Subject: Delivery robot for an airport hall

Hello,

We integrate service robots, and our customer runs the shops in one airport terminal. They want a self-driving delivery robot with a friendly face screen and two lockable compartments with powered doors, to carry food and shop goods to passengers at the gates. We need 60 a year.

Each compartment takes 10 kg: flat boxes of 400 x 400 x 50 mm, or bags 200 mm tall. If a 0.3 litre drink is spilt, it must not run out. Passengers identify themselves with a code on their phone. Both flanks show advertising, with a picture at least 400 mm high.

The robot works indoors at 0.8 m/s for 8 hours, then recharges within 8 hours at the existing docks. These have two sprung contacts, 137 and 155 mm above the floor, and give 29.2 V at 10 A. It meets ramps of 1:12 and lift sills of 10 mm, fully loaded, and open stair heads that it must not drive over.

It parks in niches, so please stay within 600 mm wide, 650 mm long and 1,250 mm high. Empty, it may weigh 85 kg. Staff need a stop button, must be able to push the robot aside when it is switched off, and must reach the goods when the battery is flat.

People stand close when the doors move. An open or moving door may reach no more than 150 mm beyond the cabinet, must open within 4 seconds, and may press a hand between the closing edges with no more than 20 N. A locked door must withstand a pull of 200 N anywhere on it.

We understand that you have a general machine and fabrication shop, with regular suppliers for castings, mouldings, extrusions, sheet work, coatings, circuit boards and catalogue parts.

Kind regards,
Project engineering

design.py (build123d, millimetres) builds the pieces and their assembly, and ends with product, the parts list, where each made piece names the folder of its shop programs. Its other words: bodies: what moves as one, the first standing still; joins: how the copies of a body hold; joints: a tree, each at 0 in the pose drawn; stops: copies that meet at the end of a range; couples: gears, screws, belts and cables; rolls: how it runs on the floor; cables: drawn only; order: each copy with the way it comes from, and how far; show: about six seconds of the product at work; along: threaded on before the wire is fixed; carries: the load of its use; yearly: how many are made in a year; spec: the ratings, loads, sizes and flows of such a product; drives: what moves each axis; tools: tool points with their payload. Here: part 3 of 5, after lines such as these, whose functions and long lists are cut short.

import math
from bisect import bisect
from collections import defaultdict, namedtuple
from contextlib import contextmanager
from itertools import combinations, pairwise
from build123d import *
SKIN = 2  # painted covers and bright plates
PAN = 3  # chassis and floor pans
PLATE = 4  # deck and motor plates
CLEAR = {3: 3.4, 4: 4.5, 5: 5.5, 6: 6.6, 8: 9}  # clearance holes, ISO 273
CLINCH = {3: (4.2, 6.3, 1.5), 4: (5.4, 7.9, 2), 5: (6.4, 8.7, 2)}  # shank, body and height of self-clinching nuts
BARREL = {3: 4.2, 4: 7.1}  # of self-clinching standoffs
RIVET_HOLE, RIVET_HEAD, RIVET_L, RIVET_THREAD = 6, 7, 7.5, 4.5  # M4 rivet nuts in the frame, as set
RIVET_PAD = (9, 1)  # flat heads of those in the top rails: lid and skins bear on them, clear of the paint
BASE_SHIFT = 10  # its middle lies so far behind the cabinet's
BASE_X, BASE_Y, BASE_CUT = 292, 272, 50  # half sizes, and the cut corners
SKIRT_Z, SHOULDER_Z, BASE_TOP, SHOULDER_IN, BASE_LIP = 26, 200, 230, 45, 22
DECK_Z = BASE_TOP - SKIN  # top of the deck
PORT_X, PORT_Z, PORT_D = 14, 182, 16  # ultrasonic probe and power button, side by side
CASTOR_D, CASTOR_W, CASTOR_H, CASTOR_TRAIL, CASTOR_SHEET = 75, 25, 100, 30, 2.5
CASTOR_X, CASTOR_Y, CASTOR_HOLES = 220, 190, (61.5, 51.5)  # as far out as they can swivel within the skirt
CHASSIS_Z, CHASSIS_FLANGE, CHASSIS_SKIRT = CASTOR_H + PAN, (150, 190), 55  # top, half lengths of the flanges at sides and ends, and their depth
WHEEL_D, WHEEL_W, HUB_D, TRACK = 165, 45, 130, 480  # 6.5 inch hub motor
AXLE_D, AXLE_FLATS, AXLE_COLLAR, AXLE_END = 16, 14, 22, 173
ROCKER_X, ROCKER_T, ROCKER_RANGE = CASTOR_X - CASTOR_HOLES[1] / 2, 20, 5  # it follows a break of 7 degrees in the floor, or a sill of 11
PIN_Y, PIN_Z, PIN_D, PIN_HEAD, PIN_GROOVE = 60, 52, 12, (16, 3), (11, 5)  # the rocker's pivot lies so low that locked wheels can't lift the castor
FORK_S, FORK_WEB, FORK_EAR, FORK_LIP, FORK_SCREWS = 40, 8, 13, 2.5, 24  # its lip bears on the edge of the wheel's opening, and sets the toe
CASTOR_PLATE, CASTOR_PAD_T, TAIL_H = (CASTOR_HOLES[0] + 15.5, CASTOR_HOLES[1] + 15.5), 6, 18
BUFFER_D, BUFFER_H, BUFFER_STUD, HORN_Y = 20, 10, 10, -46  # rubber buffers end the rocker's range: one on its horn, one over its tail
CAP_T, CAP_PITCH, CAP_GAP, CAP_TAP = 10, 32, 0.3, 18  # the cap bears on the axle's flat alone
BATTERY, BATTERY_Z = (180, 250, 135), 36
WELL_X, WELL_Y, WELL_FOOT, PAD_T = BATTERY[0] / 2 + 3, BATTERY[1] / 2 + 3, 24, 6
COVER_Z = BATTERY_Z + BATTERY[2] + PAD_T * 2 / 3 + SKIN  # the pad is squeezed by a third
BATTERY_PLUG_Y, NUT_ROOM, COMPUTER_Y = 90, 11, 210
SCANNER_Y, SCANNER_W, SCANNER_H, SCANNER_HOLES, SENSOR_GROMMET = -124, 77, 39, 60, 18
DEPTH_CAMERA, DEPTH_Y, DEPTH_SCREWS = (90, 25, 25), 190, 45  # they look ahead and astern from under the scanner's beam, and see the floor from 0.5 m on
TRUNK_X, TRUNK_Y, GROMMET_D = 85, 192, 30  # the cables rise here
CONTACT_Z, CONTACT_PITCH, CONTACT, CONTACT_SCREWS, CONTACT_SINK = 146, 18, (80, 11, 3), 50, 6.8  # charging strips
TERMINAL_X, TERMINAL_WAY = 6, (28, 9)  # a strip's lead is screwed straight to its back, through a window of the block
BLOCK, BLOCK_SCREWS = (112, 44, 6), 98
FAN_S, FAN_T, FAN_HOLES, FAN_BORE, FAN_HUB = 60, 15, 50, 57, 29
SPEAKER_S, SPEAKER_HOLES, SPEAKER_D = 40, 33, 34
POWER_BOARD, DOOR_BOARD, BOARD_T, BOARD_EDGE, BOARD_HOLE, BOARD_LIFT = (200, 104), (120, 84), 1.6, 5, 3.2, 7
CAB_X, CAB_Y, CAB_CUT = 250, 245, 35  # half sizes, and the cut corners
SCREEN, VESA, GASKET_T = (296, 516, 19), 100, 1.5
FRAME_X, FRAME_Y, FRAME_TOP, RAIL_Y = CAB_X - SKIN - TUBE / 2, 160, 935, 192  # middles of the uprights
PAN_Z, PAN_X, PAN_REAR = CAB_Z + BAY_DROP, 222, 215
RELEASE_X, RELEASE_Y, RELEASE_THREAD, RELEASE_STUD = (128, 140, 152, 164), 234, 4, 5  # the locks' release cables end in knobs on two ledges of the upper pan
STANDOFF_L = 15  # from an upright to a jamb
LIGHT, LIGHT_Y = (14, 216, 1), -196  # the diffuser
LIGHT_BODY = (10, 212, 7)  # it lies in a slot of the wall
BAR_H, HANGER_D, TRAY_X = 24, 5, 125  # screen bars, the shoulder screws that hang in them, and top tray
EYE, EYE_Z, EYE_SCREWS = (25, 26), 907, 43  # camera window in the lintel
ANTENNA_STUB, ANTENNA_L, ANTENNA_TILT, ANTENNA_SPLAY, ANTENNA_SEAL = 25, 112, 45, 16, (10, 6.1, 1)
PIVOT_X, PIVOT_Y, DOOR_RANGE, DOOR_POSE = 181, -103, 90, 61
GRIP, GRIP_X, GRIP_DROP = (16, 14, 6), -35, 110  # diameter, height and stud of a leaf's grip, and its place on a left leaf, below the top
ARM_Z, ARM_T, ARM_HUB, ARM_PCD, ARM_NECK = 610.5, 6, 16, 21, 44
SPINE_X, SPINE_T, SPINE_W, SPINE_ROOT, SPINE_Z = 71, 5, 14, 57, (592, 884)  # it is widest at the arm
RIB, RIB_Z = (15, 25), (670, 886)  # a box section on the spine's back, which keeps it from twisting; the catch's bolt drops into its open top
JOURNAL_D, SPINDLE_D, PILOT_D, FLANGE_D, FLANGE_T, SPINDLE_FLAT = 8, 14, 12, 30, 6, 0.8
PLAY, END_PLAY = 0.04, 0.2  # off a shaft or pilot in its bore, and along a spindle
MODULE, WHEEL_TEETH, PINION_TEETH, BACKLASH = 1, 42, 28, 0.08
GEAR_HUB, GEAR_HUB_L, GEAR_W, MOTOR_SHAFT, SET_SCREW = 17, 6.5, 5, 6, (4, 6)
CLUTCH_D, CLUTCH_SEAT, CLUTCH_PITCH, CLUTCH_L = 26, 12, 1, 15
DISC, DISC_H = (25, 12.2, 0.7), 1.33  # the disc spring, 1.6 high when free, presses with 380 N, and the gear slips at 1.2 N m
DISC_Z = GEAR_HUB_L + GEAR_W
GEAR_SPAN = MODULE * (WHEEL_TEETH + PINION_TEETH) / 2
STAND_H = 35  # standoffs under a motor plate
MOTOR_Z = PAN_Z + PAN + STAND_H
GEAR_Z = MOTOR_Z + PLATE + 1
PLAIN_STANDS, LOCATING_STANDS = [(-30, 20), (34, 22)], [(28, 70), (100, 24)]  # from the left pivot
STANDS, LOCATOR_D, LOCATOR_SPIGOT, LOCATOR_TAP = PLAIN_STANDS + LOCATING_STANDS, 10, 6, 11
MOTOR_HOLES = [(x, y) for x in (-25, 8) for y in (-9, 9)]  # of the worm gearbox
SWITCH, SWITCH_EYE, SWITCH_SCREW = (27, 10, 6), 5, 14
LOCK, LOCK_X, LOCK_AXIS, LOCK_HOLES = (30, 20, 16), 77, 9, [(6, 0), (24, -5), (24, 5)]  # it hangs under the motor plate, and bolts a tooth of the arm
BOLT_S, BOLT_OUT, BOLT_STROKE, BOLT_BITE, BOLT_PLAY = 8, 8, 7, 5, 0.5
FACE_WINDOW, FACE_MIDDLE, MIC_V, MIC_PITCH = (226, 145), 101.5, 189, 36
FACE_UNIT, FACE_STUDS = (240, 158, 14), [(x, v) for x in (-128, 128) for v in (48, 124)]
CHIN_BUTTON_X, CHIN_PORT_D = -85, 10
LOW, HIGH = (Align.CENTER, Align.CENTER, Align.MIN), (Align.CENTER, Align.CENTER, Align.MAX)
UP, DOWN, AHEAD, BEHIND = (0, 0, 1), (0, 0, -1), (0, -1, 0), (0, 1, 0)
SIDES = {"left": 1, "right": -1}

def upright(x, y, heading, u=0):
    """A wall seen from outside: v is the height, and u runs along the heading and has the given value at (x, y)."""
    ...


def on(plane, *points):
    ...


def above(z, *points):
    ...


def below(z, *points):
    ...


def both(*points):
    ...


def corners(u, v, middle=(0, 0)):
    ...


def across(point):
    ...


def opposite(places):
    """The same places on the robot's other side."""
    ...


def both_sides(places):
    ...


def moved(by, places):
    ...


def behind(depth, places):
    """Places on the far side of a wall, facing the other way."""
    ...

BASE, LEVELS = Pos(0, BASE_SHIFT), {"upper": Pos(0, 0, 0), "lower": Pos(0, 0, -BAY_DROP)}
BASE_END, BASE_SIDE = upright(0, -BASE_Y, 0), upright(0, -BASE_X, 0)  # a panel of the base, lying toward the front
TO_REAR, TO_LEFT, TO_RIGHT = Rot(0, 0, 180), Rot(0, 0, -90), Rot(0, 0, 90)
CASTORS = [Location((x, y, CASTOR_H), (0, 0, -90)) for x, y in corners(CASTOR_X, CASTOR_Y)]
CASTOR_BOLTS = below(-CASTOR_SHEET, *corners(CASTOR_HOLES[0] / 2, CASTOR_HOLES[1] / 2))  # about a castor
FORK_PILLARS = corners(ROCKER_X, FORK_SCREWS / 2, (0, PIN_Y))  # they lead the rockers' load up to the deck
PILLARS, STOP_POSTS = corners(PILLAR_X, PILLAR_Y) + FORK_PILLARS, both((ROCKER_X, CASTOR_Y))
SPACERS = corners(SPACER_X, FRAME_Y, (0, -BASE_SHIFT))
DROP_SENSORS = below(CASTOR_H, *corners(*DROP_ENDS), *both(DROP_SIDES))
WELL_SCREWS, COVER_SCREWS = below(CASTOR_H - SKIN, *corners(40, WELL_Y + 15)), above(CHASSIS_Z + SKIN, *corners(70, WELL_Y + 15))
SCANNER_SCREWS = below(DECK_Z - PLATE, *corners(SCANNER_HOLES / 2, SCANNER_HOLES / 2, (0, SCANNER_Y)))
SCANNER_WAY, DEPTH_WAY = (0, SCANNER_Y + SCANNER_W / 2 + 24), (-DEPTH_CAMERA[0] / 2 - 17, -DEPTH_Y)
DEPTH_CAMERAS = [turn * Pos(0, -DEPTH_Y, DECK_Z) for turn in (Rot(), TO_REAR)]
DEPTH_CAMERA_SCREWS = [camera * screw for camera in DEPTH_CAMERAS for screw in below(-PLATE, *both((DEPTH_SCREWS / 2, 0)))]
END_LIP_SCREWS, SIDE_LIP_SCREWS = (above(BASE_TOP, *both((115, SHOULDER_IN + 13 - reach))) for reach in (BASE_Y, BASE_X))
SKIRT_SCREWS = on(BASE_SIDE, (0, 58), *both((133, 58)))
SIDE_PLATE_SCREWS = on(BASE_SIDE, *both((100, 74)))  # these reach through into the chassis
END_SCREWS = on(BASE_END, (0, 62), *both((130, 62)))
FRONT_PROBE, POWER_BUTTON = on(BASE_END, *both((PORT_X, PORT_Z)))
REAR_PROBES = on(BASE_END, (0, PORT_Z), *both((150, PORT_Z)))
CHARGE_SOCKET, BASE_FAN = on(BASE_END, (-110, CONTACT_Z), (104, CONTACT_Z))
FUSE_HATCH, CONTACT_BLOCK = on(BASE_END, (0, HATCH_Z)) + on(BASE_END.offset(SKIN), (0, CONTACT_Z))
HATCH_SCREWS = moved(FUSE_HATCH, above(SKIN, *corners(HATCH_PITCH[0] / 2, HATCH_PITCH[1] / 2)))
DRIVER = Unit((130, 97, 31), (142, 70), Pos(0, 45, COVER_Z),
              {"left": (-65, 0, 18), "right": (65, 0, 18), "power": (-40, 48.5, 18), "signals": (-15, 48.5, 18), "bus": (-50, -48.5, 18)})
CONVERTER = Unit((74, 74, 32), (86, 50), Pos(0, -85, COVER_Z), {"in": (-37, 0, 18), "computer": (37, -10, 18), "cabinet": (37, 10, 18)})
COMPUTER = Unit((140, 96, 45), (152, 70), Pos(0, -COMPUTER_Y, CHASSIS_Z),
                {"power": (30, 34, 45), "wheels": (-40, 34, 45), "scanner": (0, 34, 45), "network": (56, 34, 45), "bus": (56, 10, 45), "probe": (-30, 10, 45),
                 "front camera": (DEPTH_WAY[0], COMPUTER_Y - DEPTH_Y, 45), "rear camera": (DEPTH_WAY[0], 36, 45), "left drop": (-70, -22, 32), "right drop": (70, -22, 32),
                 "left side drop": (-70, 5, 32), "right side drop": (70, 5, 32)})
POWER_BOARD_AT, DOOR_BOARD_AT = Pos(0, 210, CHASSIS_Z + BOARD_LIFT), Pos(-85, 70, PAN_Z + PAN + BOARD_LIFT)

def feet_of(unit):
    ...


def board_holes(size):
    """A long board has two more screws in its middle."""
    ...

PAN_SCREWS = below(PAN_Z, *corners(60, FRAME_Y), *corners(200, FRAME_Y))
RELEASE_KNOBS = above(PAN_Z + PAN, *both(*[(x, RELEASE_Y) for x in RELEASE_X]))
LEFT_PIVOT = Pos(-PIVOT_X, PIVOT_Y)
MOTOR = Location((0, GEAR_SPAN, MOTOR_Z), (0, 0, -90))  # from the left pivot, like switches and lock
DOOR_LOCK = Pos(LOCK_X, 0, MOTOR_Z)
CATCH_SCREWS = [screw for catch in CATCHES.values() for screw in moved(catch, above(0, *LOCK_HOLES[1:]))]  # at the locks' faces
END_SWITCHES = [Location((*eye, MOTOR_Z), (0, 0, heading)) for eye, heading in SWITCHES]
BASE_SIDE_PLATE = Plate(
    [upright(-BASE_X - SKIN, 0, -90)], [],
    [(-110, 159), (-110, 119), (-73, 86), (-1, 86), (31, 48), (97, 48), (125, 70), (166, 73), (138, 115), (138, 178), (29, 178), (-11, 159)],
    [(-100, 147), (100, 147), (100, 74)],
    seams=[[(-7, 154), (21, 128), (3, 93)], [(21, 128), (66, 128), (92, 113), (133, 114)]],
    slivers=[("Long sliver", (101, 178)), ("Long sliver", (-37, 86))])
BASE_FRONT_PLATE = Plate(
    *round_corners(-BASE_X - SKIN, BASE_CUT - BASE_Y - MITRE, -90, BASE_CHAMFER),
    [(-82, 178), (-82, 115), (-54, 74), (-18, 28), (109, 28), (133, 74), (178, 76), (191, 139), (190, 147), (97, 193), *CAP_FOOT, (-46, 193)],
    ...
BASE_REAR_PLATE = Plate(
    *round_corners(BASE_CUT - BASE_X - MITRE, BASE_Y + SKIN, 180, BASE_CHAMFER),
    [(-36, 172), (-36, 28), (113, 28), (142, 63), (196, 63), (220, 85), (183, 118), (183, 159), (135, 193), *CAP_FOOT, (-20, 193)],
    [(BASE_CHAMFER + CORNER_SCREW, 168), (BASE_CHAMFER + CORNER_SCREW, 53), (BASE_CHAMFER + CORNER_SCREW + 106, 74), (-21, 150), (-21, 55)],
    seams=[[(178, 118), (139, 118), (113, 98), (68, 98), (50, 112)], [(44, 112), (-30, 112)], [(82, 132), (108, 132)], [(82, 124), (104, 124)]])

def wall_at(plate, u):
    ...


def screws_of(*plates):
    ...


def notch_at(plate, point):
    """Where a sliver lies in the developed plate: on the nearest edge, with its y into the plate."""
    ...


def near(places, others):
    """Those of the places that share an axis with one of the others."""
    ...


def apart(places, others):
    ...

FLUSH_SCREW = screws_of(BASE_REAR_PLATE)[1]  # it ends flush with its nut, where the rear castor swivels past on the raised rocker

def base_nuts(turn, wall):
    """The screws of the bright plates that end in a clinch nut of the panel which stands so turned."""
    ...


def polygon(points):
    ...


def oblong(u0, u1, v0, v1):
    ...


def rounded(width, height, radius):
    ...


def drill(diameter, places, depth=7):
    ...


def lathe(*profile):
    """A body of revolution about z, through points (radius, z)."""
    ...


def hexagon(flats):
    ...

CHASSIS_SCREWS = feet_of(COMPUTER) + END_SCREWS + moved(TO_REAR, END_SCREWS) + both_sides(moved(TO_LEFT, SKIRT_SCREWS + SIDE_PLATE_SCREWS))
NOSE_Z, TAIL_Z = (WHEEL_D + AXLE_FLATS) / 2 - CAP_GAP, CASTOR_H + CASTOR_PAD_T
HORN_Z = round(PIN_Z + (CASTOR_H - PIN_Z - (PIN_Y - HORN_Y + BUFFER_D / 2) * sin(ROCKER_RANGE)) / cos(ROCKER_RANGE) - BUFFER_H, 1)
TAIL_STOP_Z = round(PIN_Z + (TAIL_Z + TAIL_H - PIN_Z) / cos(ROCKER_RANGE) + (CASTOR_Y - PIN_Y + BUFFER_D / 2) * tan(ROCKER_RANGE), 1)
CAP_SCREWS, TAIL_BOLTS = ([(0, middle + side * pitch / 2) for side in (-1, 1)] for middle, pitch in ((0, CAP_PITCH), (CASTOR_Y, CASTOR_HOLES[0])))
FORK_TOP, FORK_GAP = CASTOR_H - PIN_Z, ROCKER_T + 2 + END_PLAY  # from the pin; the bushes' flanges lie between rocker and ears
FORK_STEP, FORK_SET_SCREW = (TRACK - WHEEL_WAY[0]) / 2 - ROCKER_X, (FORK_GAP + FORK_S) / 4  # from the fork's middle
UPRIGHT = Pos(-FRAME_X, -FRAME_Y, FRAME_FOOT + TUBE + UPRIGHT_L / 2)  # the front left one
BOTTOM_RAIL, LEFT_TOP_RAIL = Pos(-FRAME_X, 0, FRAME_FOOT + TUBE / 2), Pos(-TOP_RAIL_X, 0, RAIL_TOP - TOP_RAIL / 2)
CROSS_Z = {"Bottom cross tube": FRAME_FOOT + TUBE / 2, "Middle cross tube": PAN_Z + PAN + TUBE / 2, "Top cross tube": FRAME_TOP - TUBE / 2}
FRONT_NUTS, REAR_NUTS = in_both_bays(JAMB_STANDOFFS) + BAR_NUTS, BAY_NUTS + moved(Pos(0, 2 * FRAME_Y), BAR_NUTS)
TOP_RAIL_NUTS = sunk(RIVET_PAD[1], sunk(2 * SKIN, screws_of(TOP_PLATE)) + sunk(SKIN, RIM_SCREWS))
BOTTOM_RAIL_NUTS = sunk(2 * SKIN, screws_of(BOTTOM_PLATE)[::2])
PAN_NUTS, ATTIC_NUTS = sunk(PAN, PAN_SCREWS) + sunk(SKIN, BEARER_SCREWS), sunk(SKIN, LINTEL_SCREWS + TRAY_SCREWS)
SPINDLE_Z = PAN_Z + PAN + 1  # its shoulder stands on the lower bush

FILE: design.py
# ---------------------------------------------------------------- standard parts

BUTTON_HEAD = {3: (5.7, 1.65, 2), 4: (7.6, 2.2, 2.5), 5: (9.5, 2.75, 3), 6: (10.5, 3.3, 4), 8: (14, 4.4, 5)}  # diameter, height and key, ISO 7380
CAP_HEAD = {6: (10, 6, 5), 8: (13, 8, 6)}  # ISO 4762
DOOR_BUSH, SEAL = (JOURNAL_D, 5.5, 15), (9, 4.1, 1.2)  # bore, length and flange; diameter, bore and thickness
PANEL_NUTS = {"Aerial nut": (6, 0.75, 8, 2), "Chin nut": (10, 0.75, 12, 2), "Clutch nut": (CLUTCH_SEAT, CLUTCH_PITCH, 14, 2), "Panel nut": (16, 1, 18, 3),
              "Stop button nut": (22, 1, 25, 4)}  # thread, pitch, flats, height
GROMMETS = {"Sensor grommet": (SENSOR_GROMMET, PLATE), "Deck grommet": (GROMMET_D, PLATE), "Pan grommet": (GROMMET_D, PAN), "Lid grommet": (GROMMET_D, SKIN)}  # hole and sheet
STUD_L, STAND_TAP, MALE_L = 10, 10, 8
WASHER, SPRING_WASHER = (7, 3.2, 0.5), (6.2, 3.1, 0.8)  # M3: diameter, bore and thickness
RING, RING_REACH, RING_BARREL = (6, 3.2, 0.8), 11, (4.2, 2.4, 5)  # ring terminal: eye, from its middle to the barrel's end, and barrel
HANGER_L, HANGER_HEAD, HANGER_NECK, HANGER_THREAD = 6, (9, 4), (3, 2), 8  # shoulder screw
BUSH_GRIP = 0.04  # by which a bush is larger than its H7 seat


def shank(thread, length, top=0):
    r, tip = thread / 2, 0.12 * thread
    return [(0, -length), (r - tip, -length), (r, tip - length), (r, top)]


def key_socket(flats, top, depth):
    extrude(Plane.XY.offset(top) * hexagon(flats), depth, dir=DOWN, mode=Mode.SUBTRACT)


def make_button_screw(thread, length):
    head, height, key = BUTTON_HEAD[thread]
    rim, crown = (head / 2, 0.15 * height), (0.65 * key, height)
    with BuildPart() as screw:
        with BuildSketch(Plane.XZ):
            with BuildLine():
                Polyline(crown, (0, height), *shank(thread, length), (head / 2, 0), rim)
                RadiusArc(rim, crown, -0.6 * head)
            make_face()
        revolve(axis=Axis.Z)
        key_socket(key, height, 0.6 * height)
    return screw.part


def make_cap_screw(thread, length):
    head, height, key = CAP_HEAD[thread]
    with BuildPart() as screw:
        lathe(*shank(thread, length), (head / 2, 0), (head / 2, 0.9 * height), (0.45 * head, height), (0, height))
        key_socket(key, height, 0.55 * height)
    return screw.part


def make_countersunk_screw():
    with BuildPart() as screw:
        lathe(*shank(3, 12, -1.86), (3.36, 0), (0, 0))
        key_socket(2, 0, 1.3)
    return screw.part


def make_set_screw():
    with BuildPart() as screw:
        lathe(*shank(*SET_SCREW), (0, 0))
        key_socket(2, 0, 2.3)
    return screw.part


def make_shoulder_screw():
    head, top, neck = HANGER_HEAD[0] / 2, HANGER_L + HANGER_HEAD[1], HANGER_NECK[0] / 2
    with BuildPart() as screw:
        lathe(*shank(4, HANGER_THREAD, -HANGER_NECK[1]), (neck, -HANGER_NECK[1]), (neck, 0), (HANGER_D / 2, 0), (HANGER_D / 2, HANGER_L), (head, HANGER_L), (head, top), (0, top))
        key_socket(2.5, top, 2)
    return screw.part


def make_rivet_nut():
    """The collar that folds behind the tube's wall is left out"""
    body, head, neck = RIVET_HOLE / 2, RIVET_HEAD / 2, RIVET_THREAD - RIVET_L
    with BuildPart() as nut:
        lathe((2, -RIVET_L), (body - 0.4, -RIVET_L), (body, 0.4 - RIVET_L), (body, body - head), (head, 0), (2.35, 0), (2.35, neck), (2, neck))
    return nut.part


def make_flat_rivet_nut():
    """The collar that folds behind the tube's wall is left out"""
    body, head, top, neck = RIVET_HOLE / 2, RIVET_PAD[0] / 2, RIVET_PAD[1], RIVET_THREAD - RIVET_L
    with BuildPart() as nut:
        lathe((2, -RIVET_L), (body - 0.4, -RIVET_L), (body, 0.4 - RIVET_L), (body, 0), (head, 0), (head - 0.6, top), (2.35, top), (2.35, neck), (2, neck))
    return nut.part


def make_washer(diameter, bore, thickness):
    with BuildPart() as washer:
        lathe((bore / 2, 0), (diameter / 2, 0), (diameter / 2, thickness), (bore / 2, thickness))
    return washer.part


def make_clutch_spring():
    outer, inner, thickness = DISC[0] / 2, DISC[1] / 2, DISC[2]
    with BuildPart() as disc:  # as fitted, with its edges bedded
        lathe((outer - 2, 0), (outer, 0), (outer, thickness), (inner + 2, DISC_H), (inner, DISC_H), (inner, DISC_H - thickness))
    return disc.part


def make_nut(thread, flats, height, *collar):
    """A hexagon nut; its flange or locking ring is given by points (radius, z)."""
    with BuildPart() as nut:
        extrude(hexagon(flats), height)
        if collar:
            lathe((0, collar[0][1]), *collar, (0, collar[-1][1]))
        Hole(thread / 2)
    return nut.part


def make_panel_nut(name):
    thread, _, flats, height = PANEL_NUTS[name]
    return make_nut(thread, flats, height)


def make_clinch_nut(thread):
    neck, body, height = CLINCH[thread]
    with BuildPart() as nut:
        lathe((thread / 2, -0.9), (neck / 2, -0.9), (neck / 2, 0), (body / 2, 0), (body / 2, height), (thread / 2, height))
    return nut.part


def make_clinch_standoff(thread, length):
    with BuildPart() as standoff:
        Cylinder(BARREL[thread] / 2, length, align=LOW)
        Hole(thread / 2)
    return standoff.part


def make_motor_standoff():
    with BuildPart() as standoff:
        extrude(hexagon(7), STAND_H)
        drill(4, above(0, (0, 0)) + above(STAND_H, (0, 0)), STAND_TAP)
    return standoff.part


def make_jamb_standoff():
    with BuildPart() as standoff:
        extrude(hexagon(7), STANDOFF_L)
        lathe(*shank(4, MALE_L), (0, 0))
        drill(4, above(STANDOFF_L, (0, 0)), MALE_L)
    return standoff.part


def make_weld_stud():
    with BuildPart() as stud:
        lathe((0, 0), (2.75, 0), (2.75, 1), (2, 1), (2, STUD_L - 0.4), (1.6, STUD_L), (0, STUD_L))
    return stud.part


def make_weld_pin():
    with BuildPart() as pin:
        lathe((0, 0), (2.75, 0), (2.75, 1), (2, 1), (2, STUD_L), (0, STUD_L))
    return pin.part


def make_buffer():
    with BuildPart() as buffer:
        lathe(*shank(6, BUFFER_STUD), (BUFFER_D / 2, 0), (BUFFER_D / 2, BUFFER_H), (0, BUFFER_H))
    return buffer.part


def make_release_knob():
    """The screwed stop of a Bowden cable's sheath, and the knob on its wire, as one"""
    with BuildPart() as knob:
        lathe(*shank(RELEASE_THREAD, RELEASE_STUD), (3.5, 0), (3.5, 3), (2, 3), (2, 9), (4.5, 11), (4.5, 13), (0, 13))
    return knob.part


def make_leaf_grip():
    """Staff pull a leaf open by it when there is no power"""
    r, height, stud = GRIP[0] / 2, *GRIP[1:]
    with BuildPart() as grip:
        lathe(*shank(4, stud), (5, 0), (5, 5), (r, 8), (r, height - 1), (r - 1, height), (0, height))
    return grip.part


def make_ring_terminal():
    (eye, hole, thickness), (barrel, bore, length) = RING, RING_BARREL
    with BuildPart() as terminal:
        with BuildSketch():
            Circle(eye / 2)
            Rectangle(RING_REACH, barrel - 1, align=(Align.MIN, Align.CENTER))
            Circle(hole / 2, mode=Mode.SUBTRACT)
        extrude(amount=thickness)
        with BuildSketch(Plane.YZ.offset(RING_REACH)), Locations((0, barrel / 2 + 0.1)):
            Circle(barrel / 2)
            Circle(bore / 2, mode=Mode.SUBTRACT)
        extrude(amount=-length)
    return terminal.part


def make_flanged_bush(bore, length, rim):
    """Its joint is not drawn"""
    inner, outer = bore / 2 + 0.01, (bore + BUSH_GRIP) / 2 + 1
    with BuildPart() as bush:
        lathe((inner, 1 - length), (outer - 0.3, 1 - length), (outer, 1.8 - length), (outer, 0), (rim / 2, 0), (rim / 2, 1), (inner, 1))
    return bush.part


def make_grommet(name):
    hole, panel = GROMMETS[name]
    bore, neck, rim, lip = hole / 2 - 3, hole / 2, hole / 2 + 3.5, 2.2
    with BuildPart() as grommet:
        lathe((bore, lip), (bore, -panel - lip), (neck - 0.5, -panel - lip), (neck + 1.2, -panel), (neck, -panel), (neck, 0), (rim, 0), (rim - 1, lip))
    return grommet.part


# ---------------------------------------------------------------- bought units; their insides are not drawn

CASTOR_HUB, CASTOR_RACE, CASTOR_AXLE = 32, (50, 9), Pos(-CASTOR_TRAIL, 0, CASTOR_D / 2 - CASTOR_H) * Rot(90, 0, 0)
STATOR = (53, 14)  # radius and half width
GEARBOX, GEARBOX_END, GEARBOX_TAP, CAN = (46, 32, 25), 14.5, 5, (24.4, 31)
SHAFT_L, SHAFT_FLAT, SHAFT_FLAT_L = 14, 0.5, 11
MOTOR_TAIL = Location((GEARBOX_END - GEARBOX[0] - CAN[1], 0, -GEARBOX[2] / 2), (0, -90, 0))
SWITCH_TAIL = Location((SWITCH[0] - SWITCH_EYE, 0, -SWITCH[2] / 2), (0, 90, 0))
BATTERY_PLUG = Location((BATTERY[0] / 2 + 6, BATTERY_PLUG_Y, BATTERY[2] - 12), (-90, 0, 0))
SCANNER_PLUG, SCANNER_TAP = Location((0, SCANNER_W / 2, 14), (-90, 0, 0)), 8
SCREEN_PLUG, SCREEN_INLET, SCREEN_TAP, GLASS_T = Location((0, 190, -6), (-90, 0, 0)), Pos(30, 0), 10, 2
DEPTH_PLUGS, DEPTH_TAP = both_sides([Location((-DEPTH_CAMERA[0] / 2, 0, 14), (0, -90, 0))]), 5
(LOCK_LEAD, RELEASE_LEAD), LOCK_TAP, BOLT_L = below(-LOCK[2], (5, -4), (5, 4)), 4.5, 22
FACE_PLUGS = below(-FACE_UNIT[2], (56, -42), (0, -42), (CHIN_BUTTON_X, -42))  # network, camera, button
CAMERA, CAMERA_RISE, CAMERA_SCREWS, CAMERA_TAP = (100, 28, 20), 4, both((EYE_SCREWS, -6)), 6
FAN_LEAD, SPEAKER_T = Location((0, -FAN_S / 2, FAN_T / 2), (90, 0, 0)), (2.3, 20)
RING_LEAD = Location((RING_REACH, 0, RING_BARREL[0] / 2), (0, 90, 0))
EDGE_L, EDGE_W, EDGE_H, EDGE_PROUD = 480, 15, 8, 10.5  # it leads the screw heads by 6
Barrel = namedtuple("Barrel", "head height thread length depth")  # a part that a nut holds in a round hole
PROBE, BUTTON, SOCKET = Barrel(19, 1.5, PORT_D, 15, 22), Barrel(18, 2, PORT_D, 15, 30), Barrel(19, 2.5, PORT_D, 11, 18)
LENS, TOUCH, STOP = Barrel(12, 0.6, CHIN_PORT_D, 7, 9), Barrel(12, 0.6, CHIN_PORT_D, 7, 9), Barrel(29.5, 11, 22, 16, 40)
BUTTON_TRAVEL, STOP_TRAVEL, ANTENNA_STUD = 2.5, 5, 21


def make_castor_plate():
    with BuildPart() as plate:
        with BuildSketch():
            RectangleRounded(*CASTOR_PLATE, 6)
            with GridLocations(*CASTOR_HOLES, 2, 2):
                Circle(4.1, mode=Mode.SUBTRACT)
        extrude(amount=-CASTOR_SHEET)
        crown = -2 * CASTOR_SHEET - CASTOR_RACE[1] - 0.2  # upper race, and the king pin riveted under the fork
        lathe((0, -CASTOR_SHEET), (18, -CASTOR_SHEET), (23, -CASTOR_SHEET - 4), (5, -CASTOR_SHEET - 4), (5, crown), (7.4, crown), (4.8, crown - 2.4), (0, crown - 2.4))
    return plate.part


def make_castor_fork():
    top, half = -CASTOR_SHEET - CASTOR_RACE[1], CASTOR_RACE[0] / 2
    axle = CASTOR_AXLE.position
    with BuildPart() as fork:
        with BuildSketch(Plane.XZ):
            add(polygon([(half, top), (-half, top), (axle.X - 10, axle.Z), (axle.X + 8, axle.Z - 6), (half, top - CASTOR_RACE[1])]))
            with Locations((axle.X, axle.Z)):
                Circle(10.4)
        extrude(amount=CASTOR_HUB / 2 + CASTOR_SHEET, both=True)
        with Locations((0, 0, top - CASTOR_SHEET)):
            Box(2 * CASTOR_D, CASTOR_HUB, CASTOR_H, align=HIGH, mode=Mode.SUBTRACT)
        lathe((0, top), (half, top), (half - 2, top + 4.8), (0, top + 4.8))  # lower race
        drill(10.2, above(top, (0, 0)))
        with Locations(CASTOR_AXLE):
            Cylinder(4, CASTOR_HUB + 2 * CASTOR_SHEET)
        for side in (-1, 1):  # head and nut of the axle bolt
            extrude(Plane(CASTOR_AXLE).offset(side * (CASTOR_HUB / 2 + CASTOR_SHEET + 1.8)) * hexagon(13), 1.8, both=True)
    return fork.part


def make_castor_wheel():
    r, w, hub = CASTOR_D / 2, CASTOR_W / 2, CASTOR_HUB / 2 - 0.2
    half = [(4.1, hub), (9, hub), (9, 5), (25, 5), (25, w), (r, w)]
    with BuildPart() as wheel:
        lathe(*half, *[(radius, -z) for radius, z in reversed(half)])
        fillet(wheel.edges().filter_by(GeomType.CIRCLE).group_by(SortBy.RADIUS)[-1], 4)
    return wheel.part


def make_wheel_stator():
    """The fixed axle of a hub motor; the cable leaves through its bore."""
    collar, end = TRACK / 2 - ROCKER_X - ROCKER_T / 2, TRACK / 2 - AXLE_END
    with BuildPart() as stator:
        lathe((0, -STATOR[1]), (STATOR[0], -STATOR[1]), STATOR, (AXLE_COLLAR / 2, STATOR[1]), (AXLE_COLLAR / 2, collar), (AXLE_D / 2, collar), (AXLE_D / 2, end - 0.5), (AXLE_D / 2 - 0.5, end), (0, end))
        with Locations(*above(collar, *both((AXLE_FLATS / 2 + 2, 0)))):
            Box(4, AXLE_D, end, align=LOW, mode=Mode.SUBTRACT)
        drill(8, above(end, (0, 0)), 10)
    return stator.part


def make_wheel_hub():
    r, w, bore = HUB_D / 2, WHEEL_W / 2, AXLE_COLLAR / 2 + 0.1
    with BuildPart() as hub:
        lathe((0, -w - 2), (30, -w - 2), (r - 8, 2 - w), (r - 6, -w), (r, -w), (r, w), (r - 6, w), (r - 8, w - 2), (22, w + 2), (bore, w + 2),
              (bore, STATOR[1] + 0.1), (STATOR[0] + 0.5, STATOR[1] + 0.1), (STATOR[0] + 0.5, -STATOR[1] - 0.1), (0, -STATOR[1] - 0.1))
    return hub.part


def make_tyre():
    with BuildPart() as tyre:
        Cylinder(WHEEL_D / 2, WHEEL_W)
        fillet(tyre.edges().filter_by(GeomType.CIRCLE), 10)
        Hole(HUB_D / 2)
    return tyre.part


def make_door_gearbox():
    with BuildPart() as gearbox:
        with BuildSketch():
            with Locations((GEARBOX_END - GEARBOX[0] / 2, 0)):
                RectangleRounded(*GEARBOX[:2], 3)
        extrude(amount=-GEARBOX[2])
        Cylinder(5, 0.8, align=LOW)
        drill(MOTOR_SHAFT + 0.1, above(0, (0, 0)), GEARBOX[2] - 2)
        drill(3, above(0, *MOTOR_HOLES), GEARBOX_TAP)
    return gearbox.part


def make_door_motor():
    with BuildPart() as motor:
        with Locations(MOTOR_TAIL):
            Cylinder(CAN[0] / 2, CAN[1], align=HIGH)
        fillet(motor.faces().sort_by(Axis.X)[0].edges(), 1.5)
    return motor.part


def make_door_motor_shaft():
    r = (MOTOR_SHAFT - PLAY) / 2
    with BuildPart() as shaft:
        lathe((0, 2.1 - GEARBOX[2]), (r, 2.1 - GEARBOX[2]), (r, SHAFT_L - 0.3), (r - 0.3, SHAFT_L), (0, SHAFT_L))
        with Locations((MOTOR_SHAFT - SHAFT_FLAT, 0, SHAFT_L)):
            Box(MOTOR_SHAFT, MOTOR_SHAFT, SHAFT_FLAT_L, align=HIGH, mode=Mode.SUBTRACT)
    return shaft.part


def make_end_switch():
    with BuildPart() as switch:
        with BuildSketch():
            with Locations((SWITCH[0] / 2 - SWITCH_EYE, 0)):
                RectangleRounded(*SWITCH[:2], 1)
            with Locations((SWITCH_SCREW, 0)):
                Circle(1.6, mode=Mode.SUBTRACT)
        extrude(amount=-SWITCH[2])
    return switch.part


def make_door_lock():
    with BuildPart() as case:
        Box(*LOCK, align=(Align.MIN, Align.CENTER, Align.MAX))
        fillet(case.edges().filter_by(Axis.X).group_by(Axis.Z)[0], 2)
        with Locations((0, 0, -LOCK_AXIS)):
            Box(2 * (BOLT_L - BOLT_OUT + BOLT_STROKE), BOLT_S + 0.2, BOLT_S + 0.2, mode=Mode.SUBTRACT)
        drill(3, above(0, *LOCK_HOLES), LOCK_TAP)
    return case.part


def make_door_bolt():
    """Bevelled at 45 degrees, and turned over for the other hand. The origin is in the lock's face."""
    side, tail = BOLT_S / 2, BOLT_L - BOLT_OUT
    with BuildPart() as bolt:
        extrude(polygon([(-BOLT_OUT, side), (-BOLT_OUT, side - 2), (BOLT_S - 2 - BOLT_OUT, -side), (tail, -side), (tail, side)]), side, both=True)
    return bolt.part


def plug_sockets(places):
    with Locations(*places):
        Box(11, 8, 4, mode=Mode.SUBTRACT)


def sockets(unit):
    """The sockets of a box, each pointing out of its wall."""
    def outward(x, y, z):
        return (UP, (1, 0, 0)) if z == unit.size[2] else ((math.copysign(1, x), 0, 0), BEHIND) if abs(x) == unit.size[0] / 2 else ((0, math.copysign(1, y), 0), (1, 0, 0))

    return {name: Plane(point, *reversed(outward(*point))).location for name, point in unit.sockets.items()}


def make_box(unit, fins=0):
    with BuildPart() as box:
        with BuildSketch():
            RectangleRounded(unit.feet[0] + 12, unit.size[1], 3)
            with GridLocations(*unit.feet, 2, 2):
                Circle(CLEAR[4] / 2, mode=Mode.SUBTRACT)
        extrude(amount=SKIN)
        with BuildSketch():
            RectangleRounded(*unit.size[:2], 3)
        extrude(amount=unit.size[2])
        if fins:
            with Locations((0, -unit.size[1] / 4, unit.size[2])), GridLocations(unit.size[0] / (fins + 1), 0, fins, 1):
                Box(4, unit.size[1] / 2 + 1, 10, mode=Mode.SUBTRACT)
        plug_sockets(sockets(unit).values())
    return box.part


def make_battery():
    with BuildPart() as battery:
        Box(*BATTERY, align=LOW)
        fillet(battery.edges(), 4)
        with Locations(BATTERY_PLUG):
            Box(14, 12, 30, align=HIGH)
    return battery.part


def make_scanner():
    with BuildPart() as scanner:
        with BuildSketch():
            RectangleRounded(SCANNER_W, SCANNER_W, 10)
        extrude(amount=20)
        lathe((0, 20), (36, 20), (34, SCANNER_H - 2), (32, SCANNER_H), (0, SCANNER_H))
        drill(3, above(0, *corners(SCANNER_HOLES / 2, SCANNER_HOLES / 2)), SCANNER_TAP)
        plug_sockets([SCANNER_PLUG])
    return scanner.part


def make_depth_camera():
    """It looks toward -y, and has a socket at either end."""
    with BuildPart() as camera:
        Box(*DEPTH_CAMERA, align=LOW)
        fillet(camera.edges().filter_by(Axis.Y), 5)
        drill(11, on(upright(0, -DEPTH_CAMERA[1] / 2, 0), *[(u, DEPTH_CAMERA[2] / 2) for u in (-25, 0, 25)]), 1)
        drill(3, above(0, *both((DEPTH_SCREWS / 2, 0))), DEPTH_TAP)
        plug_sockets(DEPTH_PLUGS)
    return camera.part


def glass(size, top, margin=3.5):
    """A cover glass, or with a smaller margin its recess in the case."""
    with BuildPart() as pane:
        with Locations((0, 0, top)):
            Box(size[0] - 2 * margin, size[1] - 2 * margin, GLASS_T, align=HIGH)
    return pane.part


def make_screen_glass():
    return glass(SCREEN, SCREEN[2])


def make_screen_case():
    with BuildPart() as case:
        Box(*SCREEN, align=LOW)
        add(glass(SCREEN, SCREEN[2], 2), mode=Mode.SUBTRACT)
        with Locations(SCREEN_PLUG):
            Box(120, 12, 90, align=HIGH)
        plug_sockets([SCREEN_PLUG, SCREEN_PLUG * SCREEN_INLET])
        drill(4, above(0, *corners(VESA / 2, VESA / 2)), SCREEN_TAP)  # VESA 100
    return case.part


def make_face_glass():
    return glass(FACE_UNIT, 0)


def make_face_computer():
    ears = [(x, v - FACE_MIDDLE) for x, v in FACE_STUDS]
    with BuildPart() as computer:
        Box(*FACE_UNIT, align=HIGH)
        add(glass(FACE_UNIT, 0, 2), mode=Mode.SUBTRACT)
        with BuildSketch(Plane.XY.offset(-2)):  # its ears bear on the shell, and so set the gasket's squeeze
            with Locations(*ears):
                RectangleRounded(16, 14, 2)
                Circle(3, mode=Mode.SUBTRACT)
        extrude(amount=3)
        plug_sockets(FACE_PLUGS)
    return computer.part


def make_bay_camera():
    with BuildPart() as camera:
        with Locations((0, CAMERA_RISE)):
            Box(*CAMERA, align=HIGH)
        lathe((0, 1.5), (4, 1.5), (5, 3), (8, 3), (8, 0), (0, 0))
        drill(3, above(0, *CAMERA_SCREWS), CAMERA_TAP)
        plug_sockets(below(-CAMERA[2], (0, 0)))
    return camera.part


def make_barrel(barrel, bore, sunk):
    """Head, thread and body of a panel part, with a recess for its lens, button or pins."""
    head, r = barrel.head / 2, barrel.thread / 2
    with BuildPart() as body:
        lathe((0, -barrel.depth), (r - 1, -barrel.depth), (r - 1, -barrel.length), (r, -barrel.length), (r, 0), (head, 0), (head, barrel.height - 0.4),
              (head - 0.4, barrel.height), (bore / 2, barrel.height), (bore / 2, barrel.height - sunk), (0, barrel.height - sunk))
    return body.part


def make_button_cap():
    with BuildPart() as cap:
        lathe((0, -0.5), (6, -0.5), (6, BUTTON.height), (5.7, BUTTON.height + 0.3), (0, BUTTON.height + 0.3))
    return cap.part


def make_stop_button_head():
    with BuildPart() as head:
        lathe((0, STOP.height - 2), (9, STOP.height - 2), (9, 20), (20, 20), (20, 36), (0, 36))
        fillet(head.edges().group_by(Axis.Z)[-1], 9)
    return head.part


def make_antenna():
    with BuildPart() as antenna:
        lathe((0, -ANTENNA_STUD), (3, -ANTENNA_STUD), (3, 0), (5, 0), (5, ANTENNA_STUB - 12), (4, ANTENNA_STUB - 11), (4, ANTENNA_STUB), (0, ANTENNA_STUB))
        with BuildSketch(Plane.YZ.location * Pos(0, ANTENNA_STUB) * Rot(0, 0, ANTENNA_TILT)) as blade:
            add(polygon([(-6, -6), (14, -9), (ANTENNA_L, -6.5), (ANTENNA_L, 6.5), (14, 9), (-6, 6)]))
            fillet(blade.vertices(), 4)
        extrude(amount=4.2, both=True)
    return antenna.part


def make_fan_frame():
    with BuildPart() as frame:
        with BuildSketch():
            RectangleRounded(FAN_S, FAN_S, 4)
            Circle(FAN_BORE / 2, mode=Mode.SUBTRACT)
            with GridLocations(FAN_HOLES, FAN_HOLES, 2, 2):
                Circle(2.15, mode=Mode.SUBTRACT)
        extrude(amount=FAN_T)
        with BuildSketch():  # struts and motor seat
            Circle(FAN_HUB / 2)
            with PolarLocations(FAN_BORE / 4, 3, 30):
                Rectangle(FAN_BORE / 2 + 1, 3)
        extrude(amount=2.4)
        Cylinder(1.5, FAN_T - 4, align=LOW)
    return frame.part


def make_fan_rotor():
    with BuildPart() as rotor:
        lathe((1.6, 2.5), (FAN_HUB / 2, 2.5), (FAN_HUB / 2, FAN_T - 1), (0, FAN_T - 1), (0, FAN_T - 3.9), (1.6, FAN_T - 3.9))
        with Locations((0, 0, FAN_T / 2 + 1)), PolarLocations((FAN_HUB + FAN_BORE) / 4 - 1.5, 7):
            Box((FAN_BORE - FAN_HUB) / 2, 11, 0.8, rotation=(45, 0, 0))
    return rotor.part


def make_speaker():
    with BuildPart() as speaker:
        with BuildSketch():
            RectangleRounded(SPEAKER_S, SPEAKER_S, 3)
            with GridLocations(SPEAKER_HOLES, SPEAKER_HOLES, 2, 2):
                Circle(1.6, mode=Mode.SUBTRACT)
        extrude(amount=SPEAKER_T[0])
        lathe((0, SPEAKER_T[0]), (18, SPEAKER_T[0]), (12, 10), (15, 10), (15, SPEAKER_T[1]), (0, SPEAKER_T[1]))
        Cone(SPEAKER_D / 2, 6, 6, align=LOW, mode=Mode.SUBTRACT)
    return speaker.part


def make_light_strip():
    with BuildPart() as strip:
        Box(*LIGHT, align=LOW)
        chamfer(strip.edges().group_by(Axis.Z)[-1], 0.8)
        extrude(rounded(*LIGHT_BODY[:2], 1), -LIGHT_BODY[2])
    return strip.part


def make_switch_edge():
    """A toe guard for creeping speed; at travelling speed the scanner stops the robot. It grips the skirt's lower edge, and the origin is on the skirt's outer face."""
    with BuildPart() as edge:
        with BuildSketch(Plane.YZ):
            with Locations((EDGE_W / 2 - EDGE_PROUD, 0)):
                RectangleRounded(EDGE_W, EDGE_H, 2)
            add(oblong(0, SKIN, 0, EDGE_H), mode=Mode.SUBTRACT)
            add(oblong(-SKIN - 0.2, 0, 1.8, EDGE_H), mode=Mode.SUBTRACT)  # for the corner plates
        extrude(amount=EDGE_L / 2, both=True)
    return edge.part


# ---------------------------------------------------------------- where each copy stands, and the order of assembly

PLACES, BODIES, JOINS, ORDER = defaultdict(list), defaultdict(list, base=[]), [], []
Bench = namedtuple("Bench", "at body steps")
BENCHES = [Bench(Location(), "base", ORDER)]
HERE, FLIP, HALF_TURN = Location(), Rot(0, 180, 0), Rot(0, 0, 180)


def xyz(vector):
    return [round(c, 4) for c in Vector(vector)]


def pointing(place, way=UP):
    return (place * Pos(way)).position - place.position


def sided(side, places):
    return places if side == "left" else opposite(places)


@contextmanager
def bench(at=HERE, body=None, steps=None):
    """What is put within stands in this frame and moves with this body."""
    last = BENCHES[-1]
    BENCHES.append(Bench(last.at * at, body or last.body, last.steps if steps is None else steps))
    yield
    BENCHES.pop()


def copy_of(name, place=HERE, body=None):
    PLACES[name].append(BENCHES[-1].at * place)
    BODIES[body or BENCHES[-1].body].append(f"{name}-{len(PLACES[name])}")
    return f"{name}-{len(PLACES[name])}"


def step(copies, *moves):
    """The moves lead from the copies' place outward."""
    moves = [pointing(BENCHES[-1].at, move) for move in moves]
    way = {"from": xyz(moves[0].normalized()), "travel": round(moves[0].length)} if len(moves) == 1 else {"path": [xyz(m) for m in moves]} if moves else {}
    BENCHES[-1].steps.append({"put": copies, **way})


def join(copies, other, how):
    JOINS.extend([copy, other, how] for copy in copies)


def put(name, place=HERE, *moves):
    step([copy := copy_of(name, place)], *moves)
    return copy


def fit(name, places, travel=20, *further):
    """Each copy comes along its own axis; those that come the same way are one step."""
    steps, copies = defaultdict(list), []
    for place in places:
        copies.append(copy_of(name, place))
        steps[tuple(xyz(pointing(place) * travel))].append(copies[-1])
    for move, together in steps.items():
        step(together, move, *further)
    return copies


@contextmanager
def aside(name, *moves):
    """A group that is built apart and then put in as one."""
    steps = []
    with bench(steps=steps):
        yield
    ORDER.append({"group": name, "steps": steps})
    step([f"@{name}"], *moves)


def screw(thread, length, places, kind="Button"):
    """Screws that have no lock nut get liquid thread locker."""
    return fit(f"{kind} screw M{thread}x{length}", places, length + 4)


def clinch(thread, sheet, places, depth=SKIN):
    """Presses a nut in behind each screw."""
    join(fit(f"Clinch nut M{thread}", behind(depth, places), 4), sheet, "press")


def rivet_nuts(member, places, name="Rivet nut"):
    """They are set after the paint."""
    join(fit(name, places, RIVET_L + 2), member, "crimp")


def panel_part(name, nut, place, barrel, sheet=SKIN):
    fit(name, [place], barrel.depth + 2)
    fit(nut, behind(sheet, [place]), barrel.depth)


def push_button(name, nut, place, barrel):
    step([copy_of(name, place), copy_of(f"{name} cap", place, name.lower())], pointing(place) * (barrel.depth + 2))
    fit(nut, behind(SKIN, [place]), barrel.depth + 8, (0, 0, -100))


def mount_box(name, unit, screw_length=6):
    put(name, unit.at, (0, 0, 30))
    screw(4, screw_length, feet_of(unit))


def mount_fan(place):
    seat = behind(SKIN, [place])[0]
    step([copy_of("Fan", seat), copy_of("Fan rotor", seat)], pointing(seat) * 20)
    bolts = moved(place, above(0, *corners(FAN_HOLES / 2, FAN_HOLES / 2)))
    screw(4, 25, bolts)
    fit("Flange nut M4", behind(SKIN + FAN_T, bolts), 10)


def board_standoffs(sheet, at, size):
    join(fit("Board standoff", moved(at, above(-BOARD_LIFT - PAN, *board_holes(size))), -12), sheet, "press")


def mount_board(name, at, size):
    put(name, at, (0, 0, 20))
    screw(3, 6, moved(at, above(BOARD_T, *board_holes(size))))


def dress(name, plate, side, covers, at=HERE, long_screws=(), length=10, short_screws=()):
    """Screws a bright plate on, and sticks its slivers to the covers under its walls."""
    way = sum((wall.z_dir for wall in plate.walls), Vector()).normalized() * 30
    put(name, at, way if side == "left" else across(way))
    screw(4, 6, sided(side, short_screws))
    screw(4, 8, sided(side, apart(screws_of(plate), [*long_screws, *short_screws])))
    screw(4, length, sided(side, near(screws_of(plate), long_screws)))
    for piece, point in plate.slivers:
        join(fit(piece, sided(side, [wall_at(plate, point[0]).location * notch_at(plate, point)])), covers[min(bisect(plate.creases, point[0]), len(covers) - 1)], "glue")


def across_to(side, reach):
    """A flat plate of the left side serves the right one as it is."""
    return HERE if side == "left" else Pos(2 * reach + SKIN, 0)


CASTOR_NAMES = [f"{end} {side} castor" for side in SIDES for end in ("front", "rear")]
SIDE_TURNS = {"left": TO_LEFT, "right": TO_RIGHT}


def wheel_place(side):
    return Location((-SIDES[side] * TRACK / 2, 0, WHEEL_D / 2), (0, 90 * SIDES[side], 0))


def mount_castor(name, *lengths):
    """The lengths are those of its inner and outer bolts, which come up past the wheel's axle. Gives both pairs."""
    place, inward = CASTORS[CASTOR_NAMES.index(name)], SIDES[name.split()[1]]
    step([copy_of("Castor plate", place), copy_of("Castor fork", place, name), copy_of("Castor wheel", place * CASTOR_AXLE, f"{name} wheel")], (0, 0, -60))
    pairs = [[bolt for bolt in moved(place, CASTOR_BOLTS) if (bolt.position.X - place.position.X) * way > 0] for way in (inward, -inward)]
    for bolts, length, way in zip(pairs, lengths, (inward, -inward)):
        fit(f"Button screw M8x{length}", bolts, 27, (12 * way, 0, 0), (0, 0, -70))
    return pairs

def build_rocker(side):
    """It comes up into its fork with wheel and castor; nothing in it is sprung."""
    hand, castor = SIDES[side], f"rear {side} castor"
    middle, wheel = Pos(-hand * ROCKER_X, 0), wheel_place(side)
    fork = middle * Pos(0, PIN_Y, PIN_Z) * (HERE if side == "left" else HALF_TURN)
    put("Rocker fork", fork, (0, 0, -80))
    screw(6, 25, moved(fork, below(FORK_TOP - FORK_WEB, (0, -FORK_SCREWS / 2), (0, FORK_SCREWS / 2))), "Cap")
    with bench(body=f"{side} rocker"), aside(f"{side} wheel unit", (0, 0, -180)):
        rocker = put("Rocker", middle)
        join(fit("Rocker bush", moved(middle, both_sides(on(Plane.YZ.offset(ROCKER_T / 2), (PIN_Y, PIN_Z))))), rocker, "press")
        fit("Rubber buffer", moved(middle, above(HORN_Z, (0, HORN_Y))))
        put("Castor pad", CASTORS[CASTOR_NAMES.index(castor)], (0, 0, -30))
        fit("Lock nut M8", behind(CASTOR_SHEET + CASTOR_PAD_T, mount_castor(castor, 25, 20)[1]))
        step([copy_of("Wheel stator", wheel), copy_of("Wheel hub", wheel, f"{side} wheel"), copy_of("Tyre", wheel, f"{side} wheel")], (-hand * 40, 0, 0))
        put("Axle cap", middle * Pos(0, 0, NOSE_Z + CAP_GAP), (0, 0, 20))
        screw(6, 25, moved(middle, above(NOSE_Z + CAP_GAP + CAP_T, *CAP_SCREWS)), "Cap")
    fit("Rocker pin", [fork * Location((FORK_S / 2, 0, 0), (0, 90, 0))], FORK_S + 5)
    screw(*SET_SCREW, moved(fork, below(-PIN_GROOVE[0] / 2 - SET_SCREW[1], (FORK_SET_SCREW, 0))), "Set")


def build_running_gear():
    chassis = put("Chassis")
    board_standoffs(chassis, POWER_BOARD_AT, POWER_BOARD)
    clinch(4, chassis, CHASSIS_SCREWS, SKIN + PAN)
    clinch(5, chassis, WELL_SCREWS + COVER_SCREWS, SKIN + PAN)
    fit("Pillar", above(CHASSIS_Z, *PILLARS))
    screw(6, 16, below(CASTOR_H, *[pillar for pillar in PILLARS if pillar not in FORK_PILLARS]), "Cap")
    for side in SIDES:
        inner, outer = mount_castor(f"front {side} castor", 16, 16)
        fit("Lock nut M8", behind(CASTOR_SHEET + PAN, inner + outer))
        build_rocker(side)
    for sensor in DROP_SENSORS:
        panel_part("Drop sensor", "Panel nut", sensor, PROBE, PAN)


def build_supply():
    with aside("battery cover", (0, 0, 130)):
        cover = put("Battery cover")
        clinch(4, cover, feet_of(DRIVER) + feet_of(CONVERTER), 2 * SKIN)
        join([put("Battery pad", Pos(0, 0, COVER_Z - SKIN - PAD_T), (0, 0, -80))], cover, "glue")
    screw(5, 8, COVER_SCREWS)
    with aside("battery", (0, 0, -160)):
        put("Battery tray")
        put("Battery", Pos(0, 0, BATTERY_Z), (0, 0, 100))
    screw(5, 8, WELL_SCREWS)
    mount_box("Wheel driver", DRIVER)
    mount_box("Converter", CONVERTER)
    mount_box("Computer", COMPUTER, 8)
    mount_board("Power board", POWER_BOARD_AT, POWER_BOARD)
    with aside("deck", (0, 0, 30)):
        put("Deck")
        fit("Spacer post", above(DECK_Z, *SPACERS))
        screw(8, 20, below(DECK_Z - PLATE, *SPACERS), "Cap")
        fit("Stop post", below(DECK_Z - PLATE, *STOP_POSTS))
        screw(6, 16, above(DECK_Z, *STOP_POSTS))
        fit("Rubber buffer", below(TAIL_STOP_Z + BUFFER_H, *STOP_POSTS))
        put("Scanner", Pos(0, SCANNER_Y, DECK_Z), (0, 0, 30))
        screw(3, 10, SCANNER_SCREWS)
        fit("Depth camera", DEPTH_CAMERAS)
        screw(3, 8, DEPTH_CAMERA_SCREWS)
        fit("Sensor grommet", above(DECK_Z, SCANNER_WAY, DEPTH_WAY), 10)
        fit("Deck grommet", above(DECK_Z, *both((TRUNK_X, TRUNK_Y - BASE_SHIFT))), 10)
    screw(6, 16, above(DECK_Z, *PILLARS))


TERMINALS = moved(CONTACT_BLOCK, above(BLOCK[2] + 1, (TERMINAL_X, -CONTACT_PITCH / 2), (TERMINAL_X, CONTACT_PITCH / 2)))
RINGS = [place * HALF_TURN for place in behind(CONTACT[2], TERMINALS)]


def build_base_panels():
    for side, turn in SIDE_TURNS.items():
        with bench(turn):
            with aside(f"{side} panel", (0, -60, 0)):
                clinch(4, put("Base side"), base_nuts(TO_LEFT, BASE_SIDE) if side == "left" else base_nuts(TO_RIGHT, BASE_SIDE), 2 * SKIN)
            screw(4, 8, SKIRT_SCREWS + SIDE_LIP_SCREWS)
    with aside("front panel", (0, -80, 0)):
        front = put("Base front")
        clinch(4, front, base_nuts(HERE, BASE_END), 2 * SKIN)
        panel_part("Ultrasonic probe", "Panel nut", FRONT_PROBE, PROBE)
        push_button("Power button", "Panel nut", POWER_BUTTON, BUTTON)
        join([put("Switch edge", Pos(0, -BASE_Y, SKIRT_Z), (0, 0, -10))], front, "glue")
    put("Green strip", HERE, (0, -20, 0))
    screw(4, 10, moved(Pos(0, -SKIN), END_SCREWS))
    screw(4, 8, END_LIP_SCREWS)
    with bench(TO_REAR):
        with aside("rear panel of the base", (0, -80, 0)):
            rear = put("Base rear")
            clinch(4, rear, base_nuts(TO_REAR, BASE_END) + HATCH_SCREWS, 2 * SKIN)
            for probe in REAR_PROBES:
                panel_part("Ultrasonic probe", "Panel nut", probe, PROBE)
            panel_part("Charging socket", "Panel nut", CHARGE_SOCKET, SOCKET)
            mount_fan(BASE_FAN)
        screw(4, 8, END_SCREWS + END_LIP_SCREWS)
        with aside("fuse hatch", (0, -40, 0)):
            block_screws = moved(CONTACT_BLOCK, above(BLOCK[2], *both((BLOCK_SCREWS / 2, 0))))
            clinch(4, put("Fuse hatch"), block_screws, BLOCK[2] + SKIN)
            fit("Contact block", [CONTACT_BLOCK])
            screw(4, 12, block_screws)
            fit("Contact strip", moved(CONTACT_BLOCK, above(BLOCK[2] + 1 - CONTACT[2], (0, -CONTACT_PITCH / 2), (0, CONTACT_PITCH / 2))))
            holders = moved(CONTACT_BLOCK, above(BLOCK[2] + 1, *corners(CONTACT_SCREWS / 2, CONTACT_PITCH / 2)))
            screw(3, 12, holders + TERMINALS, "Countersunk")
            fit("Washer M3", behind(BLOCK[2] + 1, holders), 10)
            fit("Ring terminal", RINGS, 12)
            fit("Spring washer M3", behind(CONTACT[2] + RING[2], TERMINALS), 12)
            fit("Nut M3", behind(BLOCK[2] + 1 + WASHER[2], holders) + behind(CONTACT[2] + RING[2] + SPRING_WASHER[2], TERMINALS), 12)
        screw(4, 8, HATCH_SCREWS)
    for side, panel in zip(SIDES, ("Base side-1", "Base side-2")):
        into_chassis = moved(TO_LEFT, SIDE_PLATE_SCREWS)
        dress("Base side plate", BASE_SIDE_PLATE, side, [panel], across_to(side, BASE_X), [s * Pos(0, 0, SKIN) for s in into_chassis])
        dress(f"Front {side} corner", BASE_FRONT_PLATE, side, [panel, front])
        dress(f"Rear {side} corner", BASE_REAR_PLATE, side, [rear], HERE, [s * Pos(0, 0, SKIN) for s in into_chassis], short_screws=[FLUSH_SCREW])


def build_frame():
    """MIG welded in a jig, and drilled afterwards."""
    ends, rails = (-FRAME_Y, FRAME_Y), {}
    for side, hand in SIDES.items():
        with aside(f"{side} side frame", (-hand * 30, 0, 0)) if side == "right" else bench():
            bottom = put("Bottom rail", sided(side, [BOTTOM_RAIL])[0] * (HERE if side == "left" else FLIP))
            posts = [put(name, Pos(-hand * FRAME_X, y, UPRIGHT.position.Z) * (HERE if side == "left" else HALF_TURN), (0, 0, 30)) for name, y in zip(("Front upright", "Rear upright"), ends)]
            top = put(f"{side.title()} top rail", sided(side, [LEFT_TOP_RAIL])[0], (0, 0, 30))
        rails[side] = dict(zip(CROSS_Z, ([bottom, bottom], posts, [top, top])))
        join(posts, bottom, "weld")
        join(posts, top, "weld")
        if side == "left":
            crosses = {name: [put(name, Pos(0, y, z), (30, 0, 0)) for y in ends] for name, z in CROSS_Z.items()}
    for side in SIDES:
        for name, tubes in crosses.items():
            JOINS.extend([cross, rail, "weld"] for cross, rail in zip(tubes, rails[side][name]))
    for side in SIDES:
        (bottom, _), posts, (top, _) = rails[side].values()
        for member, nuts in zip((bottom, *posts), (BOTTOM_RAIL_NUTS, FRONT_NUTS, REAR_NUTS)):
            rivet_nuts(member, sided(side, nuts))
        rivet_nuts(top, sided(side, TOP_RAIL_NUTS), "Flat rivet nut")
    for tubes, nuts in zip(crosses.values(), (moved(LEVELS["lower"], PAN_NUTS), PAN_NUTS, ATTIC_NUTS)):
        for member, y in zip(tubes, ends):
            rivet_nuts(member, [nut for nut in nuts if nut.position.Y * y > 0])


def pivot_of(side):
    return Pos(-SIDES[side] * PIVOT_X, PIVOT_Y)


def opened(level):
    return DOOR_POSE if level == "upper" else 0


def swing(level, side):
    return pivot_of(side) * Rot(0, 0, -SIDES[side] * opened(level)) * pivot_of(side).inverse()


def drive_places(side, places):
    """Motor and switches are the same on both sides, and keep their heading along y."""
    return moved(LEFT_PIVOT, places) if side == "left" else [place * HALF_TURN for place in opposite(moved(LEFT_PIVOT, places))]


def build_floor(level):
    with aside(f"{level} floor", (0, 0, -40), (0, -520, 0)):
        pan = put("Floor pan" if level == "lower" else "Upper pan")
        board_standoffs(pan, DOOR_BOARD_AT, DOOR_BOARD)
        join(fit("Door bush", above(PAN_Z + PAN, *both((PIVOT_X, PIVOT_Y)))), pan, "press")
        for name, stands in (("Motor standoff", PLAIN_STANDS), ("Locating post", LOCATING_STANDS)):
            fit(name, both_sides(moved(LEFT_PIVOT, above(PAN_Z + PAN, *stands))))
        screw(4, 10, both_sides(moved(LEFT_PIVOT, below(PAN_Z, *STANDS))))
        mount_board("Door board", DOOR_BOARD_AT, DOOR_BOARD)
        if level == "lower":
            fit("Pan grommet", above(PAN_Z + PAN, *both((TRUNK_X, TRUNK_Y))), 10)
        else:
            fit("Release knob", RELEASE_KNOBS, 10)
    screw(4, 12, PAN_SCREWS)


def set_screw(gear, reach):
    """Its tip bears on the shaft's flat."""
    screw(*SET_SCREW, [gear * Location((reach + SET_SCREW[1], 0, GEAR_HUB_L / 2), (0, 90, 0))], "Set")


def lock_place(side):
    return drive_places(side, [DOOR_LOCK])[0]


def put_lock(place, side, body, *moves):
    step([copy_of("Door lock", place), copy_of("Door bolt", place * Location((0, 0, -LOCK_AXIS), (90 - 90 * SIDES[side], 0, 0)), body)], *moves)


def build_door_drive(level, side):
    door, pivot, hand = f"{level} {side} door", pivot_of(side), SIDES[side]
    heading = 90 - hand * (90 + opened(level))  # of the spindle's flat and the gear's first tooth
    shaft = pivot * Rot(0, 0, heading)
    with bench(body=door), aside(f"{door} arm", (0, 0, 30), (0, -250, 0)):
        arm = put("Door arm", swing(level, side) * pivot * (Pos(0, 0, ARM_Z) if side == "left" else Pos(0, 0, ARM_Z + ARM_T) * FLIP))
        spine = swing(level, side) * upright(-hand * SPINE_X, SKIN + SPINE_T - CAB_Y, 0).location * (HERE if side == "left" else Pos(0, 0, SPINE_T) * FLIP)
        rib = swing(level, side) * Pos(-hand * SPINE_X, SKIN + SPINE_T - CAB_Y + RIB[1] / 2, sum(RIB_Z) / 2)
        backbone = put("Door spine", spine, pointing(swing(level, side), AHEAD) * 20)
        join([backbone], arm, "weld")  # right through, and ground flush to enter the slot
        join([put("Door rib", rib, pointing(swing(level, side), BEHIND) * 20)], backbone, "weld")
        put("Door spindle", shaft * Pos(0, 0, SPINDLE_Z), (0, 0, -40))
        screw(4, 12, [shaft * Rot(0, 0, 120 * k) * Pos(ARM_PCD / 2, 0, ARM_Z + ARM_T) for k in range(3)])
    with aside(f"{door} drive", (0, 0, 25)):
        plate = put("Motor plate", pivot if side == "left" else pivot * Pos(0, 0, 2 * MOTOR_Z + PLATE) * FLIP)
        join(fit("Door bush", moved(pivot, below(MOTOR_Z, (0, 0)))), plate, "press")
        motor = drive_places(side, [MOTOR])[0]
        mesh = 270 + (((90 - heading) * WHEEL_TEETH / 360) % 1 - 0.5) * 360 / PINION_TEETH  # a gap faces the gear's tooth
        pinion = pivot * Location((0, GEAR_SPAN, GEAR_Z), (0, 0, mesh))
        step([copy_of("Door gearbox", motor), copy_of("Door motor", motor), copy_of("Door motor shaft", pinion * Pos(0, 0, MOTOR_Z - GEAR_Z), f"{door} pinion")], (0, 0, -25))
        screw(3, 8, moved(motor, above(PLATE, *MOTOR_HOLES)))
        switches = drive_places(side, END_SWITCHES)
        fit("End switch", switches, -15)
        screw(3, 10, [switch * below(-SWITCH[2], (SWITCH_SCREW, 0))[0] for switch in switches])
        lock = lock_place(side)
        put_lock(lock, side, f"{door} bolt", (0, 0, -20))
        screw(3, 8, moved(lock, above(PLATE, *LOCK_HOLES)))
        with bench(body=f"{door} pinion"):
            fit("Door pinion", [pinion])
            set_screw(pinion, MOTOR_SHAFT / 2 - SHAFT_FLAT)
    screw(4, 10, sided(side, moved(LEFT_PIVOT, above(MOTOR_Z + PLATE, *STANDS))))
    with bench(body=door):
        clutch = shaft * Pos(0, 0, GEAR_Z)
        with aside(f"{door} clutch", (0, 0, 20)):
            put("Clutch hub", clutch)
            for name, z in (("Door gear", 0), ("Clutch spring", DISC_Z), ("Clutch nut", DISC_Z + DISC_H)):  # the nut sets the torque, and gets thread locker
                put(name, clutch * Pos(0, 0, z), (0, 0, 20))
        set_screw(clutch, JOURNAL_D / 2 - SPINDLE_FLAT)
